Hand-over after the customer visit

The customer builds bag-filling and stacking machines for flour and feed mills. Dust keeps electrics off the machine, so air signals run the double-acting cylinders. They need a five-port, three-position air valve. A signal at one end sends the cylinder out, a signal at the other end brings it back. With no signal the valve must go to its middle position by itself and shut all five ports, so that the cylinder stops part way. With our dealers we expect 50,000 a year.

- Air: 2 to 7 bar, filtered to 40 micron, no oil promised. Signals can be as weak as 2 bar. The valve must survive 12 bar.
- Flow: at least 10 mm² effective area on each open path. Up to 2 cycles a second, -10 to 60 °C, mounted any way up.
- Room: 125 long, 25 wide, 40 high (mm), because valves stand side by side. At most 250 g, since some ride on a moving arm.
- Ports to ISO 228, for fittings with studs up to 6 mm. On top, two G 1/4 cylinder ports, 21 apart along the valve and 3 across, to suit their pipe rail. Underneath, G 1/4 supply in the middle and a G 1/8 exhaust 18 to each side. Signals G 1/8, one in each end.
- Fixing: two M4 screws sideways into a panel, 20 apart, centred on the supply, 7 above the base. Or two M3 screws from above, diagonal on 38 x 17, with no head above the top face.
- An electrically piloted version will follow. It should share the main parts and will need pilot air from the supply, out at the front.
- Works cost: 9 euros.

We have CNC lathes and mills, honing, presses, a paint line and assembly benches. Regular suppliers do castings, forgings, extrusions, plastic and rubber mouldings, sintered parts, springs, plating and anodising.

## Design

**What the weak signal has to move**

The hard case is a 2 bar signal with 7 bar in the ports. It must overcome the centring spring and the seal friction. When the signal goes, the spring alone must beat that friction. Pressure in the ports must therefore not push the moving part either way.

Poppets suit this badly. A 5.5 mm seat round a 2.5 mm stem passes 19 mm², but 7 bar holds it shut with 24 mm² x 0.7 = 17 N. Two must open together, so 33 N is gone before any spring or seal. I choose a spool with all its seals of one diameter, which is balanced.

**Five chambers in one bore**

The spool runs in a 10 mm bore with five ring chambers: exhaust, output, supply, output, exhaust. A milled slot joins each port to its chamber, so no seal crosses the edge of a drilled hole.

The stroke is 2.7 mm each way. Each switching land is 2.7 + 2 x 0.75 = 4.2 mm long, so a shut seal's centreline stands 0.75 mm from the land's edge, both centred and shifted. Shifting left puts one inner seal in the supply chamber and one outer seal in the left exhaust chamber. The other two stay on their lands.

The tightest passage is over the open seal in the exhaust chamber: 5.7 - 5.15 = 0.55 mm high, or about 19 mm² round the ring. I estimate 12.5 mm² effective on that path.

The exhaust chambers are 11.4 mm in diameter and the others 12.4, because they pass under the output ports. At 11.4 there is 0.8 mm of metal to the port floor; at 12.4 there would be 0.3.

**Height is two ports and a bore**

Ports 11 deep above and below, 1.5 mm of metal to the bore on each side, and the bore itself make 35 mm. The G 1/4 ports are tapped 9 deep, enough for the 6 mm studs. Ports 14.5 deep, for longer hydraulic studs, would make 42 mm and break the 40 mm limit.

The M4 panel holes pass between the supply and exhaust threads with about 1 mm of metal.

**Pistons wider than the spool**

Air on the bare 10 mm spool end gives 78.5 mm² x 0.2 = 16 N, less than the spring's preload. Separate 18 mm pistons give 254 mm² x 0.2 = 51 N. Shifting should take about 37 N, an estimate to be tested. An 18 mm cylinder leaves side walls of about 2 mm in a block 22 wide.

The pistons are acetal and lie loose on the spool, each guided by a 3.1 mm stem in a 3.3 mm socket. Their 0.3 mm play in the cylinder covers the 0.08 mm they grow between 20 and 60 °C.

The far piston ends the stroke on a boss in its cap. A 1 mm orifice in each signal port slows the spool. I estimate a blow of 0.83 kN at 8 bar, or about 21 MPa on the 40 mm² of contact with the boss, and 28 MPa on the 30 mm² where the spool's tail meets the piston. Whether the acetal and the cap screws stand this at every shift, up to 60 °C, must be worked out before release. The ring on the boss lies over the wall round the port, not over its 0.8 mm floor.

**One spring finds the middle**

Two opposed springs have no force at the centre. At 1.34 N/mm each, 11 N of friction could leave the spool 11 / 2.68 = 4 mm off, more than the 2.7 mm stroke. Preloading each against its own stop cures that, but a second 19 mm housing makes the valve 130 long against 125.

So one spring sits between two acetal holders on the spool's tail. The fixed seats are 17 mm apart, and so are the spool's shoulder and E-clip. Whichever way the spool moves, it carries one holder and leaves the other on its seat.

The spring is stainless, 1.1 mm wire, 13.5 outside, five active coils. Fitted at 13 mm from 28 free, it gives 15 x 1.34 = 20 N, and 24 N at full stroke. I estimate greased friction on the return at 10 to 11 N, rising to 13.4 N with 8 bar in the ports.

**Seals that switch without being cut**

Each spool seal is a flat, waisted HNBR ring, squeezed 0.15 mm a side. It has a bonded PTFE coating, because no oil is promised and plain rubber run dry could hold the spool off centre. My friction estimates take no credit for the coating. The switching edges have 18 degree ramps opening to a radius of 5.2 mm, beyond the seal's nominal free 5.15, so the ring is eased in.

Two split polyamide rings carry the spool, so its 9.4 mm journals stay off the bore. Spigots 3 mm long lengthen the bore to 56 mm. Without them these rings would hang out of it at full stroke. The spigots also centre the neighbouring blocks.

**Where 9 euros decides the process**

- **Body:** 6061-T6, sawn from a 22 x 35 extrusion, then bored, grooved, honed, drilled and painted. Brass would break the mass limit. A die casting would have thick lumps between the ports, where pores could link them once machined. The extrusion also saves milling the four long sides.
- **Spring housing:** sawn from the same bar, so it needs no tooling for its outline.
- **Pilot caps:** A380 die castings. One casting serves both ends, the left turned half round, so one die makes 100,000 a year. It needs draft, and pockets in its thick places. The cylinder, port, orifice, breathing notch and screw holes are machined.
- **Spool:** 6061-T6, turned from bar and anodised, with all seal grooves cut in one chucking.
- **Pistons, holders, wear rings:** injection moulded. The pistons' rim and seal groove are then turned, so no gate mark or parting line reaches the seal.

**Bought parts**

Six spool seals, two 14 x 18 x 2 lip seals, one size 6 E-clip, one 3 mm ball, four M3 pan-head screws (two 24 and two 43 long) and four lock washers. Both screw lengths engage 5.7 mm.

The ball shuts a drilling that leads from the supply chamber to the front face. The electrically piloted version takes its air there.

**Putting it together**

Press the ball into the body and stake it. Fit seals and wear rings to the spool, stack holder, spring and holder on its tail, and push in the E-clip. Grease the pack and slide it in from the left, plain end first. Add the housing. Fit the sealed pistons into their caps and screw on the left cap, then the right.

**Check against the brief**

- All ports shut at rest, two paths open when shifted: met by the seal positions; leakage to be tested.
- Shifting at 2 bar and return at 7 bar: to be tested; 51 N against about 37, and 20 N against about 13.
- 12 bar: to be tested. Hoop stress in the cap's thinnest cylinder wall under pressure is 1.2 x 9 / 1.79 = 6 MPa, and the two screws at each end share 305 N.
- 10 mm² flow area: to be tested; estimate 12.5.
- 2 cycles a second: to be tested; I estimate up to 17 ms to shift and 35 to recentre.
- -10 to 60 °C and unoiled air: to be tested.
- Mill dust: not shown. The rooms behind the pistons breathe through open notches, which need filters that aren't in the model yet. The customer must name the explosion zone, so that the ignition risk can be assessed.
- Any mounting position: met; the spool weighs about 10 g, or 0.1 N, against the 3 N that the thickest seals leave of the spring's force.
- Room: met, 111 x 22 x 35 mm against 125 x 25 x 40.
- 250 g: met, about 200 g. Even a solid aluminium block of this outline weighs 231 g.
- Ports, 6 mm studs and fixing: met. All are drawn at the brief's spacings, the signal ports are tapped 6.8 deep, and the M3 heads sit in 3.2 mm recesses.
- Pilot air at the front: met, by the drilling behind the ball. The electrically piloted version isn't drawn yet, so the parts it shares aren't shown.
- 9 euros at 50,000 a year: not costed; quotes and machine times are needed. The shared extrusion, the common cap and the moulded parts serve it; the seals' coating adds some cost.

Weak spots, all open but the long studs, which the brief doesn't ask for:

- The valve must not run dry. Friction well above the greased value stops it recentring, and the cylinder then drives on without a signal and can crush a hand. No oil is promised, so the seals are coated, and before release the valve must pass a life test on dry air with the thickest of them.
- Thick seals cut the margin: the return may then take 17 N of the spring's 20. If they stick in the life test, their 0.05 mm tolerance must be narrowed.
- Long hydraulic studs do not fit.
- Only 0.8 mm of metal separates the upper cap screws from the M3 mounting holes. Its strength with the screws tightened is still to be calculated.
- The closed centre traps air in the cylinder, which must be bled before service, with any raised load propped first, since bleeding lets it fall. The instructions in the box therefore call for a hand bleed valve in the customer's piping, joined to each cylinder line through its own non-return valve. It vents both lines at once, as venting one alone lets the other side drive the piston; it adds to the price of the installation, and the customer must still be asked to fit it.

design.py (build123d, millimetres) builds the pieces and their assembly, and ends with product, the parts list, where each made piece names the folder of its shop programs. Its other words: bodies: what moves as one, the first standing still; joins: how the copies of a body hold; joints: a tree, each at 0 in the pose drawn; after: joints that move first; holds_by: the pair that keeps a setting, or hand, or load; flexible: thin and springy; stops: copies that meet at the end of a range; followers: pushed along until they touch; springs: their two ends; order: each copy with the way it comes from, and how far; show: about six seconds of the product at work; set: formed after fitting; yearly: how many are made in a year; spec: the ratings, loads, sizes and flows of such a product; tolerances: datums, sizes and fits that matter, by piece.

FILE: design.py
"""5/3 closed-centre spool valve, air piloted at both ends, G 1/4, 1.5 to 8 bar."""
from math import radians, sqrt, tan

from build123d import *

# The four blocks, in line along the spool's axis
WIDTH, HEIGHT, EDGE_R, SEAM = 22, 35, 1, 0.2
BODY_L, HOUSING_L, CAP_L = 50, 19, 21
END, TOP, SIDE = BODY_L / 2, HEIGHT / 2, WIDTH / 2
CYLINDER_D, CYLINDER_L, MOUTH_L, MOUTH_H = 18, 12, 1, 0.35  # in the cap, with a lead-in
SPIGOT_D, SPIGOT_L = CYLINDER_D - 0.08, 3  # centres the next block, and carries the bore on for the wear rings
VENT_FLAT = 8.5  # from the axis to the flat that lets air past a spigot
BORE_END = END + SPIGOT_L

# Ports to ISO 228: major diameter, pitch, tap drill, tapped depth, drilled depth, countersink
G14 = {"d": 13.16, "pitch": 1.337, "drill": 11.8, "thread": 9, "depth": 11, "mouth": 13.6}  # for air fittings with studs to 7 long; the bore lies 12.5 down
G18 = {"d": 9.73, "pitch": 0.907, "drill": 8.8, "thread": 9.5, "depth": 11, "mouth": 10.2}
OUTPUTS = [(10.5, -1.5), (-10.5, 1.5)]
EXHAUSTS = [(18, 0), (-18, 0)]  # underneath, with the supply midway
ORIFICE_D, ORIFICE_L = 1, 0.8  # in the floor of the pilot port: it slows the spool, and so spares the stop
PILOT = G18 | {"thread": 6.8, "depth": CAP_L - CYLINDER_L - ORIFICE_L}  # blind, for air fittings with studs to 6.5 long

# Mounting: M4 through the side, M3 down onto a manifold
PANEL_D, PANEL_HOLES = 4.3, [(10, -10.5), (-10, -10.5)]  # x, z
MANIFOLD_D, MANIFOLD_HOLES = 3.2, [(19, -8.5), (-19, 8.5)]
SEAT_W, SEAT_DEPTH = 6, 3.2  # an ISO 4762 M3 head lies under the port face

# Pilot supply drilling of the solenoid version, shut by a ball
BALL_D, BALL_Z = 3, 13
BALL_SEAT_D, BALL_SEAT_DEPTH, CROSS_D = 2.97, 3.5, 2.8
STAKE_D, STAKE_DEPTH, LIP_D = 3.3, 0.4, 2.7  # the seat's mouth is staked in over the ball
RISER_D, RISER_TOP = 2.5, 14.5

# The honed bore, from the middle outward: supply chamber, land, output chamber, land, exhaust chamber, end land
BORE_D, STROKE = 10, 2.7  # stroke each way
OVERLAP, END_OVERLAP = 0.75, 0.5  # from a shut seal to the end of its land, centred or shifted
LAND_L = STROKE + 2 * OVERLAP
LEAD_H, RAMP_L, LEAD_L = 0.2, 0.6, 0.35  # 18 degree ramps where seals switch, short lead-ins where they only pass at assembly
CHAMBER_D, CHAMBER_W = 12.4, 3  # supply and outputs
EXHAUST_D, EXHAUST_W = 11.4, 4  # these chambers pass under the floors of the outputs
OUTPUT_X = CHAMBER_W + RAMP_L + LAND_L + LEAD_L
EXHAUST_X = 2 * OUTPUT_X + (EXHAUST_W - CHAMBER_W) / 2
CHAMBERS = [(0, CHAMBER_W, CHAMBER_D, RAMP_L, RAMP_L),  # x, width, diameter, inner and outer lead-in
            (OUTPUT_X, CHAMBER_W, CHAMBER_D, LEAD_L, LEAD_L),
            (EXHAUST_X, EXHAUST_W, EXHAUST_D, RAMP_L, LEAD_L)]
SUPPLY_WINDOW, OUTPUT_WINDOW, EXHAUST_WINDOW, WINDOW_DEPTH = 10.5, 10, 8, 14.5  # slots from each port into its chamber
TOP_WINDOWS = [(s * OUTPUT_X, y, OUTPUT_WINDOW, CHAMBER_W) for s, (_, y) in zip((1, -1), OUTPUTS)]  # x, y, length, width
BOTTOM_WINDOWS = [(0, 0, SUPPLY_WINDOW, CHAMBER_W)] + [(s * EXHAUST_X, 0, EXHAUST_WINDOW, EXHAUST_W) for s in (1, -1)]

# Spool
INNER_SEAL = CHAMBER_W / 2 + RAMP_L + OVERLAP
OUTER_SEAL = EXHAUST_X - EXHAUST_W / 2 - RAMP_L - OVERLAP
END_SEAL = EXHAUST_X + EXHAUST_W / 2 + LEAD_L + END_OVERLAP + STROKE
SEALS = [-END_SEAL, -OUTER_SEAL, -INNER_SEAL, INNER_SEAL, OUTER_SEAL, END_SEAL]
SEAL_ID, SEAL_BAND, SEAL_T = 6.6, 1.8, 1  # a flat, waisted ring, set deep against blow-out
GROOVE_D, GROOVE_W = 6.7, 1.1  # the ring is stretched on
SPOOL_D, COLLAR_D, COLLAR_W, FLANK_L, WAIST_D = 9.4, 9, 1.7, 1, 6
WEAR_D, WEAR_W, WEAR_SLIT = 9.92, 1.4, 2  # the gate's scar lies in the slit
WEAR_GROOVE_D, WEAR_GROOVE_W = 8.2, 1.5
WEAR_X = BORE_END - LEAD_L - STROKE - WEAR_GROOVE_W / 2  # wholly in the bore at full stroke
TAIL_D, SPOOL_CHAMFER = 8, 0.3
SOCKET_D, SOCKET_DEPTH, SOCKET_MOUTH = 3.3, 7, 4  # guides the piston's stem

# Centring pack
ROOM_D, ROOM_L, PASSAGE_D, REGISTER_L = 15.5, 17, 13.2, SPIGOT_L + 0.2
HOLDER_D, HOLDER_BORE, HOLDER_L, FLANGE_T, SLEEVE_D = 15, 8.4, 6.5, 2, 10.8
GATE_FLAT = 7  # from the axis to the flat that keeps the gate's scar off the housing
SPRING_D, SPRING_WIRE, SPRING_COILS, SPRING_FREE = 13.5, 1.1, 5, 28  # 20 N at centre and 24 N shifted; the greased seals take about 11 N
SPRING_L = ROOM_L - 2 * FLANGE_T
CLIP_GROOVE_D, CLIP_GROOVE_W, CLIP_D, CLIP_T, CLIP_GAP = 6, 0.75, 12, 0.7, 5.3  # DIN 6799 size 6

# Pilot cap and piston
CAP_DRAFT, CORE_DRAFT = 1, 3  # so that the cap leaves its die
POCKETS = [(3.75, 13.2, 9.5), (-2.5, -13.2, 12)]  # y, z and width of the pockets cored out of the joint face
POCKET_H, POCKET_DEPTH = 4.5, 16
MOAT_D, BOSS_D, MOAT_DEPTH = 16.2, 11.4, 4  # cored out round the port's boss; it takes the piston's rear rim
CAST_STOCK = 0.3  # on faces that are machined
CORE_PIN_D, CORE_PIN_L = 3.2, 6.5  # cored into each end of the upper screw hole
CAP_END_R = 0.5
RECESS_RADII, RECESS_DEPTH = (3.1, 3.5), 3.7  # upper, lower; the upper recess follows its screw inward
VENT_W, VENT_DEPTH = 3, 0.5
PISTON_D, PISTON_T, PISTON_WEB, PISTON_HOLLOW = 17.7, 4.4, 2.6, 9
RIM_D, RIM_BORE, RIM_T, RIM_R = 15.2, 12.4, 1, 0.2  # the rear rim keeps the seal on; the face inside it stops on the cap's boss
HUB_D, HUB_HOLLOW, STEM_D, STEM_L = 8, 3, 3.1, 6
HUB_L = CYLINDER_L + RIM_T - SPIGOT_L - STROKE - PISTON_T
CUP_H, CUP_HEEL, CUP_LIP, CUP_FLARE = 2, 0.8, 0.5, 0.2  # lip seal; each lip is bent in by its flare: under 2 N of drag
PISTON_GROOVE_D, PISTON_GROOVE_W, PISTON_FLANGE = 14, 2.2, 1.2
PISTON_SEAL_Z = HUB_L + PISTON_FLANGE
MOULD_DRAFT, MOULD_R = 1, 0.5

# Cap screws, M3 with JIS B 1111 pan heads, on DIN 7980 lock washers; the left end is the right turned half round
LOWER_SCREW = (7.5, -13.5)  # y, z
UPPER_SCREW = (-4.6, 12.2)  # further in, so that its thread passes the manifold hole and its seat
SCREWS = [UPPER_SCREW, LOWER_SCREW]
SCREW_D, SCREW_PITCH, HEAD_D, HEAD_H = 3, 0.5, 5.5, 2
WASHER_D, WASHER_T = 5.6, 1
SHORT_SCREW_L, LONG_SCREW_L = 24, 43  # both engage 5.7
CLEAR_D, TAP_DRILL_D, TAP_DEPTH, TAP_DRILL_DEPTH = 3.4, 2.5, 6.5, 7.3  # blind holes

DRILL_POINT = 140
UP = (Align.CENTER, Align.CENTER, Align.MIN)


def point_length(d):
    return d / 2 / tan(radians(DRILL_POINT / 2))


def drilled(d, depth):
    """A blind hole with its drill point, down from z = 0."""
    with BuildPart(mode=Mode.PRIVATE) as hole:
        with BuildSketch(Plane.XZ):
            Polygon((0, 0), (0, -depth - point_length(d)), (d / 2, -depth), (d / 2, 0), align=None)
        revolve(axis=Axis.Z)
    return hole.part


def port(size):
    """A countersunk, flat-bottomed pipe port at each current location."""
    CounterSinkHole(size["d"] / 2, size["mouth"] / 2, size["thread"], 90)
    Hole(size["drill"] / 2, size["depth"])


def windows(slots):
    """The slots that join the ports of one face to their chambers, down from z = 0."""
    with BuildPart(mode=Mode.PRIVATE) as cut:
        with BuildSketch():
            for x, y, length, w in slots:
                with Locations((x, y)):
                    SlotOverall(length, w, rotation=90)
        extrude(amount=-WINDOW_DEPTH)
    return cut.part


def spigot():
    """Stands on z = 0, with its flat toward -x."""
    with BuildPart(mode=Mode.PRIVATE) as boss:
        Cylinder(SPIGOT_D / 2, SPIGOT_L, align=UP)
        split(bisect_by=Plane.YZ.offset(-VENT_FLAT))
    return boss.part


def cylinder_bore(depth):
    """The bore that takes a spigot, with its lead-in, from x = 0."""
    r = CYLINDER_D / 2
    with BuildPart(mode=Mode.PRIVATE) as bore:
        with BuildSketch():
            Polygon((0, 0), (depth, 0), (depth, r), (MOUTH_L, r), (0, r + MOUTH_H), align=None)
        revolve(axis=Axis.X)
    return bore.part


def machined_body():
    """The body before its plug is staked. Origin on the spool's axis, over the supply port."""
    top, bottom = Plane.XY.offset(TOP), Plane((0, 0, -TOP), (1, 0, 0), (0, 0, -1))
    front = Plane.XZ.offset(SIDE)
    ends = [Plane((s * END, 0, 0), (0, s, 0), (s, 0, 0)) for s in (1, -1)]
    riser, cross = drilled(RISER_D, TOP + RISER_TOP), drilled(CROSS_D, SIDE)
    tap_hole, boss = drilled(TAP_DRILL_D, TAP_DRILL_DEPTH), spigot()
    top_windows, bottom_windows = windows(TOP_WINDOWS), windows(BOTTOM_WINDOWS)
    r, lip = BORE_D / 2, BORE_D / 2 + LEAD_H
    with BuildPart(mode=Mode.PRIVATE) as body:
        with BuildSketch(Plane.YZ):
            RectangleRounded(WIDTH, HEIGHT, EDGE_R)
        extrude(amount=END, both=True)
        chamfer(body.faces().filter_by(Axis.X).edges(), SEAM)
        with Locations(*ends):
            add(boss)
        with BuildSketch(top):  # open seats for the heads of the manifold screws
            for x, y in MANIFOLD_HOLES:
                SlotCenterPoint((x, 2 * y), (x, y), SEAT_W)
        extrude(amount=-SEAT_DEPTH, mode=Mode.SUBTRACT)
        with BuildSketch():  # the bore, its five chambers and their lead-ins
            Polygon((0, 0), (BORE_END, 0), (BORE_END, lip), (BORE_END - LEAD_L, r), (0, r), align=None)
            for x, w, d, inner, outer in CHAMBERS:
                a, b = x - w / 2, x + w / 2
                Polygon((a - inner, r), (b + outer, r), (b, lip), (b, d / 2), (a, d / 2), (a, lip), align=None)
            mirror(about=Plane.YZ)
        revolve(axis=Axis.X, mode=Mode.SUBTRACT)
        with Locations(top):
            with Locations(*OUTPUTS):
                port(G14)
            add(top_windows, mode=Mode.SUBTRACT)
            with Locations(*MANIFOLD_HOLES):
                Hole(MANIFOLD_D / 2)
        with Locations(bottom):
            port(G14)
            with Locations(*EXHAUSTS):
                port(G18)
            add(bottom_windows, mode=Mode.SUBTRACT)
            add(riser, mode=Mode.SUBTRACT)
        with Locations(front):
            with Locations(*PANEL_HOLES):
                Hole(PANEL_D / 2)
            with Locations((0, BALL_Z)):
                add(cross, mode=Mode.SUBTRACT)
                Hole(BALL_SEAT_D / 2, BALL_SEAT_DEPTH)
        with Locations(*ends), Locations(*SCREWS):
            add(tap_hole, mode=Mode.SUBTRACT)
            Hole(SCREW_D / 2, TAP_DEPTH)
    return body.part


def make_body():
    mouth = Plane((0, -SIDE, BALL_Z), z_dir=(0, 1, 0))
    with BuildPart() as body:
        add(machined_body())
        with BuildSketch(mouth):
            Circle(STAKE_D / 2)
            Circle(LIP_D / 2, mode=Mode.SUBTRACT)
        extrude(amount=(BALL_D - sqrt(BALL_D**2 - LIP_D**2)) / 2)  # the lip ends on the ball
        with Locations(mouth):
            Cylinder(STAKE_D / 2, STAKE_DEPTH, align=UP, mode=Mode.SUBTRACT)
    return body.part


def make_spring_housing():
    """Origin on the face that meets the body; +x points away from it."""
    boss, register = spigot(), cylinder_bore(REGISTER_L)
    with BuildPart() as housing:
        with BuildSketch(Plane.YZ):
            RectangleRounded(WIDTH, HEIGHT, EDGE_R)
            with Locations(*SCREWS):
                Circle(CLEAR_D / 2, mode=Mode.SUBTRACT)
        extrude(amount=HOUSING_L)
        with Locations(Plane.YZ.offset(HOUSING_L)):
            add(boss)
        add(register, mode=Mode.SUBTRACT)
        with Locations(Plane.ZY):
            CounterBoreHole(PASSAGE_D / 2, ROOM_D / 2, SPIGOT_L + ROOM_L)
    return housing.part


def cap_casting():
    """The cap before it is bored, drilled and tapped."""
    with BuildPart(mode=Mode.PRIVATE) as cap:
        with BuildSketch(Plane.YZ):
            RectangleRounded(WIDTH, HEIGHT, EDGE_R)
        extrude(amount=CAP_L, taper=CAP_DRAFT)
        fillet(cap.edges().group_by(Axis.X)[-1], CAP_END_R)
        with BuildSketch(Plane.YZ.offset(CAP_L - RECESS_DEPTH)):  # screw recesses, open to two corners
            for screw, r, s in zip(SCREWS, RECESS_RADII, (1, -1)):
                with Locations(screw), Locations((-s * (SIDE - r), s * (SIDE - r))):
                    RectangleRounded(WIDTH, WIDTH, r)
        extrude(amount=RECESS_DEPTH, taper=-CORE_DRAFT, mode=Mode.SUBTRACT)
        with BuildSketch(Plane.YZ):
            for y, z, w in POCKETS:
                with Locations((y, z)):
                    SlotOverall(w, POCKET_H)
        extrude(amount=POCKET_DEPTH, taper=CORE_DRAFT, mode=Mode.SUBTRACT)
        fillet(cap.edges(Select.LAST).group_by(Axis.X)[-1], EDGE_R)
        for plane, d, depth in ((Plane.ZY, CYLINDER_D, CYLINDER_L), (Plane.YZ.offset(CAP_L), PILOT["drill"], PILOT["depth"])):
            with BuildSketch(plane):
                Circle(d / 2 - CAST_STOCK)
            extrude(amount=CAST_STOCK - depth, taper=CORE_DRAFT, mode=Mode.SUBTRACT)
            fillet(cap.edges(Select.LAST).sort_by(Axis(plane.origin, plane.z_dir))[0], MOULD_R)
        for x, way in ((0, 1), (CAP_L - RECESS_DEPTH, -1)):
            with BuildSketch(Plane.YZ.offset(x)), Locations(UPPER_SCREW):
                Circle(CORE_PIN_D / 2)
            extrude(amount=way * CORE_PIN_L, taper=CORE_DRAFT, mode=Mode.SUBTRACT)
        with BuildSketch(Plane.YZ.offset(CYLINDER_L - 1)):
            Circle(MOAT_D / 2)
            Circle(BOSS_D / 2, mode=Mode.SUBTRACT)
        extrude(amount=MOAT_DEPTH + 1, taper=CORE_DRAFT, mode=Mode.SUBTRACT)
        fillet(cap.edges(Select.LAST).group_by(Axis.X)[-1], MOULD_R)
    return cap.part


def make_pilot_cap():
    """Origin on the joint face; +x points to the pilot port."""
    cylinder = cylinder_bore(CYLINDER_L)
    with BuildPart() as cap:
        add(cap_casting())
        add(cylinder, mode=Mode.SUBTRACT)
        with Locations(Plane.YZ.offset(CAP_L)):
            port(PILOT)
            Hole(ORIFICE_D / 2)
            with Locations(*SCREWS):
                Hole(CLEAR_D / 2)
        with BuildSketch(Plane.YZ):  # the room behind the piston breathes here
            Rectangle(SIDE, VENT_W, align=(Align.MAX, Align.CENTER))
        extrude(amount=VENT_DEPTH, mode=Mode.SUBTRACT)
    return cap.part


def make_spool():
    """Origin between the inner seals; the tail points to -x."""
    collars = [(x - COLLAR_W / 2, x + COLLAR_W / 2) for x in SEALS]
    grooves = [(x, GROOVE_W, GROOVE_D) for x in SEALS] + [(s * WEAR_X, WEAR_GROOVE_W, WEAR_GROOVE_D) for s in (1, -1)]
    grooves.append((-BORE_END - ROOM_L - CLIP_T + CLIP_GROOVE_W / 2, CLIP_GROOVE_W, CLIP_GROOVE_D))
    socket = drilled(SOCKET_D, SOCKET_DEPTH)
    waist, rim, journal = WAIST_D / 2, COLLAR_D / 2, END_SEAL - COLLAR_W / 2
    with BuildPart() as spool:
        with BuildSketch() as section:
            Rectangle(BODY_L, waist, align=(Align.CENTER, Align.MIN))
            for a, b in collars:
                Polygon((a - FLANK_L, waist), (b + FLANK_L, waist), (b, rim), (a, rim), align=None)
            with Locations((-BORE_END, 0), (journal, 0)):
                Rectangle(BORE_END - journal, SPOOL_D / 2, align=Align.MIN)
            with Locations((-BORE_END - HOUSING_L, 0)):
                Rectangle(HOUSING_L, TAIL_D / 2, align=Align.MIN)
            corners = section.vertices().group_by(Axis.X)
            chamfer([corners[i].sort_by(Axis.Y)[-1] for i in (0, -1)], SPOOL_CHAMFER)
            for x, w, d in grooves:
                with Locations((x, d / 2)):
                    Rectangle(w, rim, align=(Align.CENTER, Align.MIN), mode=Mode.SUBTRACT)
        revolve(axis=Axis.X)
        with Locations(Plane.YZ.offset(BORE_END), Plane.ZY.offset(BORE_END + HOUSING_L)):
            add(socket, mode=Mode.SUBTRACT)
            CounterSinkHole(SOCKET_D / 2, SOCKET_MOUTH / 2, SOCKET_DEPTH, 60)
    return spool.part


def piston_moulding():
    """The piston before its rim and groove are turned."""
    back = Plane.XY.offset(HUB_L + PISTON_T)
    with BuildPart(mode=Mode.PRIVATE) as piston:
        with BuildSketch(back):
            Circle(PISTON_D / 2 + CAST_STOCK)
        extrude(amount=-PISTON_T, taper=MOULD_DRAFT)
        for d, root, length in ((HUB_D, HUB_L, HUB_L), (STEM_D, 0, STEM_L)):
            with BuildSketch(Plane.XY.offset(root)):
                Circle(d / 2)
            extrude(amount=-length, taper=MOULD_DRAFT)
            fillet(piston.edges(Select.LAST).sort_by(Axis.Z)[-1], MOULD_R)
        chamfer(piston.edges().sort_by(Axis.Z)[0], MOULD_R)
        for d, floor, r in ((RIM_BORE, HUB_L + PISTON_T - RIM_T, RIM_R), (PISTON_HOLLOW, HUB_L + PISTON_WEB, MOULD_R),
                            (HUB_HOLLOW, PISTON_WEB, MOULD_R)):
            with BuildSketch(back):
                Circle(d / 2)
            extrude(amount=floor - back.origin.Z, taper=MOULD_DRAFT, mode=Mode.SUBTRACT)
            fillet(piston.edges(Select.LAST).sort_by(Axis.Z)[0], r)
    return piston.part


def make_piston():
    """Origin on the face that pushes the spool; the pilot air is at +z."""
    with BuildPart() as piston:
        add(piston_moulding())
        with BuildSketch(Plane.XZ):
            for d, z, length in ((PISTON_D, HUB_L, PISTON_T), (RIM_D, PISTON_SEAL_Z, PISTON_T), (PISTON_GROOVE_D, PISTON_SEAL_Z, PISTON_GROOVE_W)):
                with Locations((d / 2, z)):
                    Rectangle(PISTON_D / 2, length, align=Align.MIN)
        revolve(axis=Axis.Z, mode=Mode.SUBTRACT)
    return piston.part


def make_spring_holder():
    with BuildPart() as holder:
        Cylinder(HOLDER_D / 2, FLANGE_T, align=UP)
        split(bisect_by=Plane.YZ.offset(GATE_FLAT), keep=Keep.BOTTOM)
        with BuildSketch(Plane.XY.offset(FLANGE_T)):
            Circle(SLEEVE_D / 2)
        extrude(amount=HOLDER_L - FLANGE_T, taper=MOULD_DRAFT)
        with BuildSketch():
            Circle(HOLDER_BORE / 2)
        extrude(amount=HOLDER_L, taper=-MOULD_DRAFT, mode=Mode.SUBTRACT)
    return holder.part


def make_wear_ring():
    with BuildPart() as ring:
        with BuildSketch():
            Circle(WEAR_D / 2)
            Circle(WEAR_GROOVE_D / 2, mode=Mode.SUBTRACT)
            Rectangle(WEAR_D, WEAR_SLIT, align=(Align.MAX, Align.CENTER), mode=Mode.SUBTRACT)
        extrude(amount=WEAR_W / 2, both=True)
    return ring.part


def make_centring_spring():
    with BuildPart() as spring:
        Cylinder(SPRING_D / 2, SPRING_L, align=UP)
        Hole(SPRING_D / 2 - SPRING_WIRE)
    return spring.part


def make_spool_seal():
    with BuildPart() as ring:
        with BuildSketch(Plane.XZ):
            with Locations(((SEAL_ID + SEAL_BAND) / 2, 0)):
                with GridLocations(SEAL_BAND - SEAL_T, 0, 2, 1):
                    Circle(SEAL_T / 2)
        revolve(axis=Axis.Z)
    return ring.part


def make_piston_seal():
    """A U-cup with its heel on z = 0 and its lips toward the pilot air."""
    half = (CYLINDER_D - PISTON_GROOVE_D) / 4
    heel, tip = half - CUP_FLARE, half + CUP_FLARE
    with BuildPart() as ring:
        with BuildSketch(Plane.XZ):
            with Locations((PISTON_GROOVE_D / 2 + half, 0)):
                Polygon((-heel, 0), (heel, 0), (heel, CUP_HEEL), (tip, CUP_H), (tip - CUP_LIP, CUP_H), (heel - CUP_LIP, CUP_HEEL),
                        (CUP_LIP - heel, CUP_HEEL), (CUP_LIP - tip, CUP_H), (-tip, CUP_H), (-heel, CUP_HEEL), align=None)
        revolve(axis=Axis.Z)
    return ring.part


def make_e_clip():
    with BuildPart() as clip:
        with BuildSketch():
            Circle(CLIP_D / 2)
            Circle(CLIP_GROOVE_D / 2, mode=Mode.SUBTRACT)
            Rectangle(CLIP_D, CLIP_GAP, align=(Align.MIN, Align.CENTER), mode=Mode.SUBTRACT)
            with PolarLocations(CLIP_GROOVE_D / 2, 2, 120, 240):  # reliefs between the three lugs
                Circle(CLIP_GROOVE_D / 4, mode=Mode.SUBTRACT)
        extrude(amount=CLIP_T)
    return clip.part


def make_screw(length):
    crown_r, cross_d, cross_w, cross_depth, tip = 1.2, 3.4, 0.8, 1.5, 0.35
    with BuildPart() as screw:
        Cylinder(HEAD_D / 2, HEAD_H, align=UP)
        fillet(screw.edges().sort_by(Axis.Z)[-1], crown_r)
        with BuildSketch():
            Circle(SCREW_D / 2)
        extrude(amount=-length)
        chamfer(screw.edges().sort_by(Axis.Z)[0], tip)
        for plane in (Plane.XZ, Plane.YZ):  # cross recess
            with BuildSketch(plane):
                with Locations((0, HEAD_H - cross_depth / 2)):
                    Trapezoid(cross_d, cross_depth, 60, rotation=180)
            extrude(amount=cross_w / 2, both=True, mode=Mode.SUBTRACT)
    return screw.part


def make_lock_washer():
    split_w, split_slant = 0.2, 30
    with BuildPart() as washer:
        Cylinder(WASHER_D / 2, WASHER_T, align=UP)
        Hole(WASHER_D / 2 - WASHER_T)
        with Locations(Location((WASHER_D / 2, 0, WASHER_T / 2), (split_slant, 0, 0))):
            Box(WASHER_D / 2, split_w, 4 * WASHER_T, mode=Mode.SUBTRACT)
    return washer.part


def make_ball_plug():
    with BuildPart() as ball:
        Sphere(BALL_D / 2)
    return ball.part


def on_axis(x, way=1):
    """A place on the spool's axis, with the piece's z along +x or -x."""
    return Location((x, 0, TOP), (0, 90 * way, 0))


if __name__ == "__main__":
    cap, piston, holder, wear_ring = make_pilot_cap(), make_piston(), make_spring_holder(), make_wear_ring()
    spool_seal, piston_seal = make_spool_seal(), make_piston_seal()
    short_screw, long_screw, washer = make_screw(SHORT_SCREW_L), make_screw(LONG_SCREW_L), make_lock_washer()
    right, left = Location((END, 0, TOP)), Location((-END - HOUSING_L, 0, TOP), (0, 0, 180))
    recesses = [Location((CAP_L - RECESS_DEPTH, y, z), (0, 90, 0)) for y, z in SCREWS]
    assembly = Compound(children=[
        Location((0, 0, TOP)) * make_body(),  # Body-1
        Location((0, BALL_D / 2 - SIDE, TOP + BALL_Z)) * make_ball_plug(),  # Ball plug-1
        Location((-END, 0, TOP), (0, 0, 180)) * make_spring_housing(),  # Spring housing-1
        right * cap,  # Pilot cap-1
        left * cap,  # Pilot cap-2
        Location((0, 0, TOP)) * make_spool(),  # Spool-1
        *[on_axis(x) * spool_seal for x in SEALS],  # Spool seal
        *[on_axis(x) * wear_ring for x in (WEAR_X, -WEAR_X)],  # Wear ring
        on_axis(-BORE_END, -1) * holder,  # Spring holder-1
        on_axis(-BORE_END - ROOM_L) * holder,  # Spring holder-2
        on_axis(-BORE_END - FLANGE_T, -1) * make_centring_spring(),  # Centring spring-1
        on_axis(-BORE_END - ROOM_L, -1) * make_e_clip(),  # E-clip-1
        on_axis(BORE_END) * piston,  # Piston-1
        on_axis(-BORE_END - HOUSING_L, -1) * piston,  # Piston-2
        on_axis(BORE_END + PISTON_SEAL_Z) * piston_seal,  # Piston seal-1
        on_axis(-BORE_END - HOUSING_L - PISTON_SEAL_Z, -1) * piston_seal,  # Piston seal-2
        *[end * place * washer for end in (right, left) for place in recesses],  # Lock washer
        *[right * place * Pos(Z=WASHER_T) * short_screw for place in recesses],  # Short screw
        *[left * place * Pos(Z=WASHER_T) * long_screw for place in recesses],  # Long screw
    ])

RIGHT, LEFT = [1, 0, 0], [-1, 0, 0]
SPOOL_SEALS = [f"Spool seal-{n + 1}" for n in range(len(SEALS))]
MOUTH = {"P": [0, 0, 2], "A": [*OUTPUTS[0], HEIGHT - 2], "B": [*OUTPUTS[1], HEIGHT - 2],
         "R": [*EXHAUSTS[0], 2], "S": [*EXHAUSTS[1], 2]}


def shifted(x):
    """Pilot air drives the near piston, the spool and the far piston as one."""
    return {"right pilot": x, "shift": x, "left pilot": x}


product = {
    "name": "5/3 closed-centre spool valve, double air pilot, G 1/4",
    "yearly": 50000,
    "pieces": {
        "Body": {"folder": "body", "material": "aluminium 6061-T6", "finish": "#d9d8d4 paint", "inside": "aluminium", "set": True},
        "Spring housing": {"folder": "spring_housing", "material": "aluminium 6061-T6", "finish": "#d9d8d4 paint"},
        "Pilot cap": {"folder": "pilot_cap", "material": "aluminium A380", "finish": "#262024 paint"},
        "Spool": {"folder": "spool", "material": "aluminium 6061-T6", "finish": "anodised aluminium"},
        "Piston": {"folder": "piston", "material": "acetal (POM)", "finish": "white plastic"},
        "Spring holder": {"folder": "spring_holder", "material": "acetal (POM)", "finish": "white plastic"},
        "Wear ring": {"folder": "wear_ring", "material": "PA6", "finish": "white plastic", "flexible": True},
        "Centring spring": {"folder": "centring_spring", "material": "stainless steel 304", "finish": "stainless steel"},
        "Spool seal": {"bought": f"waisted spool seal {SEAL_ID} x {SEAL_ID + 2 * SEAL_BAND:g} x {SEAL_T}, 70 Shore A, PTFE-coated, band {SEAL_BAND} +/-0.05 over the coating",
                       "material": "rubber HNBR", "finish": "black rubber"},
        "Piston seal": {"bought": f"pneumatic piston lip seal, U-cup {PISTON_GROOVE_D} x {CYLINDER_D} x {CUP_H}",
                        "material": "rubber NBR", "finish": "black rubber"},
        "E-clip": {"bought": f"DIN6799 {CLIP_GROOVE_D}", "material": "stainless spring steel 301", "finish": "stainless steel"},
        "Ball plug": {"bought": f"BALL {BALL_D}", "material": "stainless steel 420", "finish": "stainless steel"},
        **{name: {"bought": f"cross-recess pan head screw M3x{length}", "material": "zinc steel", "finish": "zinc steel",
                  "threads": [{"male": True, "d": SCREW_D, "pitch": SCREW_PITCH, "from": [0, 0, 0], "to": [0, 0, -length]}]}
           for name, length in (("Short screw", SHORT_SCREW_L), ("Long screw", LONG_SCREW_L))},
        "Lock washer": {"bought": "spring lock washer M3, DIN 7980, square section, 3.1 x 5.6 x 1",
                        "material": "zinc steel", "finish": "zinc steel", "grams": 0.1},
    },
    "bodies": {
        "frame": ["Body-1"],
        "spool": ["Spool-1", *SPOOL_SEALS, "Wear ring-1", "Wear ring-2", "E-clip-1"],
        "right piston": ["Piston-1", "Piston seal-1"],
        "left piston": ["Piston-2", "Piston seal-2"],
        "inner holder": ["Spring holder-1"],
        "outer holder": ["Spring holder-2"],
    },
    "joins": [["Ball plug-1", "Body-1", "press"], ["Body-1", "Ball plug-1", "stake"], ["E-clip-1", "Spool-1", "snap"],
              ["Wear ring-1", "Spool-1", "snap"], ["Wear ring-2", "Spool-1", "snap"]],
    "joints": [  # the pistons lie loose on the spool: air moves them, and the idle one stays where it was pushed
        {"name": name, "type": "slide", "on": "frame", "moves": body, "at": [x, 0, TOP], "axis": RIGHT, "range": travel, **more}
        for name, body, x, travel, more in [
            ("shift", "spool", 0, [-STROKE, STROKE], {"after": {"right pilot": STROKE, "left pilot": -STROKE}}),
            ("right pilot", "right piston", BORE_END, [-STROKE, STROKE], {"after": {"left pilot": -STROKE, "shift": -STROKE}, "holds_by": "load"}),
            ("left pilot", "left piston", -BORE_END - HOUSING_L, [-STROKE, STROKE], {"after": {"right pilot": STROKE, "shift": STROKE}, "holds_by": "load"}),
            ("inner seat", "inner holder", -BORE_END, [-STROKE, 0], {}),
            ("outer seat", "outer holder", -BORE_END - ROOM_L, [0, STROKE], {})]],
    "followers": [
        {"joint": "inner seat", "between": ["Spring holder-1", "Spool-1", "Body-1"], "toward": 1},
        {"joint": "outer seat", "between": ["Spring holder-2", "E-clip-1", "Spring housing-1"], "toward": -1},
    ],
    "stops": [{"joint": "shift", "at": STROKE, "between": ["Spool-1", "Piston-1"]},
              {"joint": "right pilot", "at": STROKE, "between": ["Piston-1", "Pilot cap-1"]},
              {"joint": "shift", "at": -STROKE, "between": ["Spool-1", "Piston-2"]},
              {"joint": "left pilot", "at": -STROKE, "between": ["Piston-2", "Pilot cap-2"]}],
    "springs": [{"copy": "Centring spring-1", "from": ["inner holder", [-BORE_END - FLANGE_T, 0, TOP]],
                 "to": ["outer holder", [-BORE_END - FLANGE_T - SPRING_L, 0, TOP]]}],
    "order": [
        {"put": ["Ball plug-1"]},
        {"put": ["Body-1"], "from": [0, 1, 0], "travel": 10},
        {"group": "spool pack", "steps": [
            {"put": ["Spool-1"]},
            # Seals and wear rings are stretched on over a fitting cone, and greased
            *[{"put": [seal], "from": LEFT, "travel": 55} for seal in SPOOL_SEALS[2::-1]],
            *[{"put": [seal], "from": RIGHT, "travel": 35} for seal in SPOOL_SEALS[3:]],
            {"put": ["Wear ring-1"], "from": RIGHT, "travel": 10},
            *[{"put": [copy], "from": LEFT, "travel": 30}
              for copy in ("Wear ring-2", "Spring holder-1", "Centring spring-1", "Spring holder-2")],
            {"put": ["E-clip-1"], "from": [0, 0, -1], "travel": 20}]},
        {"put": ["@spool pack"], "from": LEFT, "travel": 65},
        {"put": ["Spring housing-1"], "from": LEFT, "travel": 30},
        *[step for n, way in ((2, LEFT), (1, RIGHT)) for step in (
            {"group": f"pilot {n}", "steps": [
                {"put": [f"Piston-{n}"]},
                {"put": [f"Piston seal-{n}"], "from": way, "travel": 10},
                {"put": [f"Pilot cap-{n}"], "from": way, "travel": 20}]},
            {"put": [f"@pilot {n}"], "from": way, "travel": 20})],
        {"put": ["Lock washer-3", "Lock washer-4"], "from": LEFT, "travel": 10},
        {"put": ["Long screw-1", "Long screw-2"], "from": LEFT, "travel": 50},
        {"put": ["Lock washer-1", "Lock washer-2"], "from": RIGHT, "travel": 10},
        {"put": ["Short screw-1", "Short screw-2"], "from": RIGHT, "travel": 30},
    ],
    "show": [{"move": move, "seconds": 1} for move in (
        shifted(-STROKE), {"shift": 0, "right pilot": 0}, {"left pilot": 0}, shifted(STROKE), {"shift": 0, "left pilot": 0}, {"right pilot": 0})],
    "tolerances": {"Spool": {"features": [{"at": [x, 0, GROOVE_D / 2], "size": "h8", "ra": 0.8} for x in SEALS]}},
    "spec": {
        "size": [BODY_L + HOUSING_L + 2 * CAP_L, WIDTH, HEIGHT],
        "grams": 200,
        "mates": [
            *[["Body-1", "G1/4 port", [x, y, HEIGHT], [0, 0, 1]] for x, y in OUTPUTS],
            ["Body-1", "G1/4 port", [0, 0, 0], [0, 0, -1]],
            *[["Body-1", "G1/8 port", [x, y, 0], [0, 0, -1]] for x, y in EXHAUSTS],
            ["Pilot cap-1", "G1/8 port", [END + CAP_L, 0, TOP], RIGHT],
            ["Pilot cap-2", "G1/8 port", [-END - HOUSING_L - CAP_L, 0, TOP], LEFT]],
        "work": [{"drive": "shift", "by": "fluid", "out": "shift", "travel": 2 * STROKE, "rated": 38}],
        "loads": [{"in": copy, "bar": 15} for copy in ("Body-1", "Pilot cap-1", "Pilot cap-2")],  # proof pressure
        "flows": [
            {"of": "air", "bar": 8, "in": MOUTH[a], "out": MOUTH[b], "open": shifted(x), "shut": shifted(shut), "bore": 3.9}
            for a, b, x in [("P", "A", -STROKE), ("B", "S", -STROKE), ("P", "B", STROKE), ("A", "R", STROKE)] for shut in (0, -x)],
    },
}
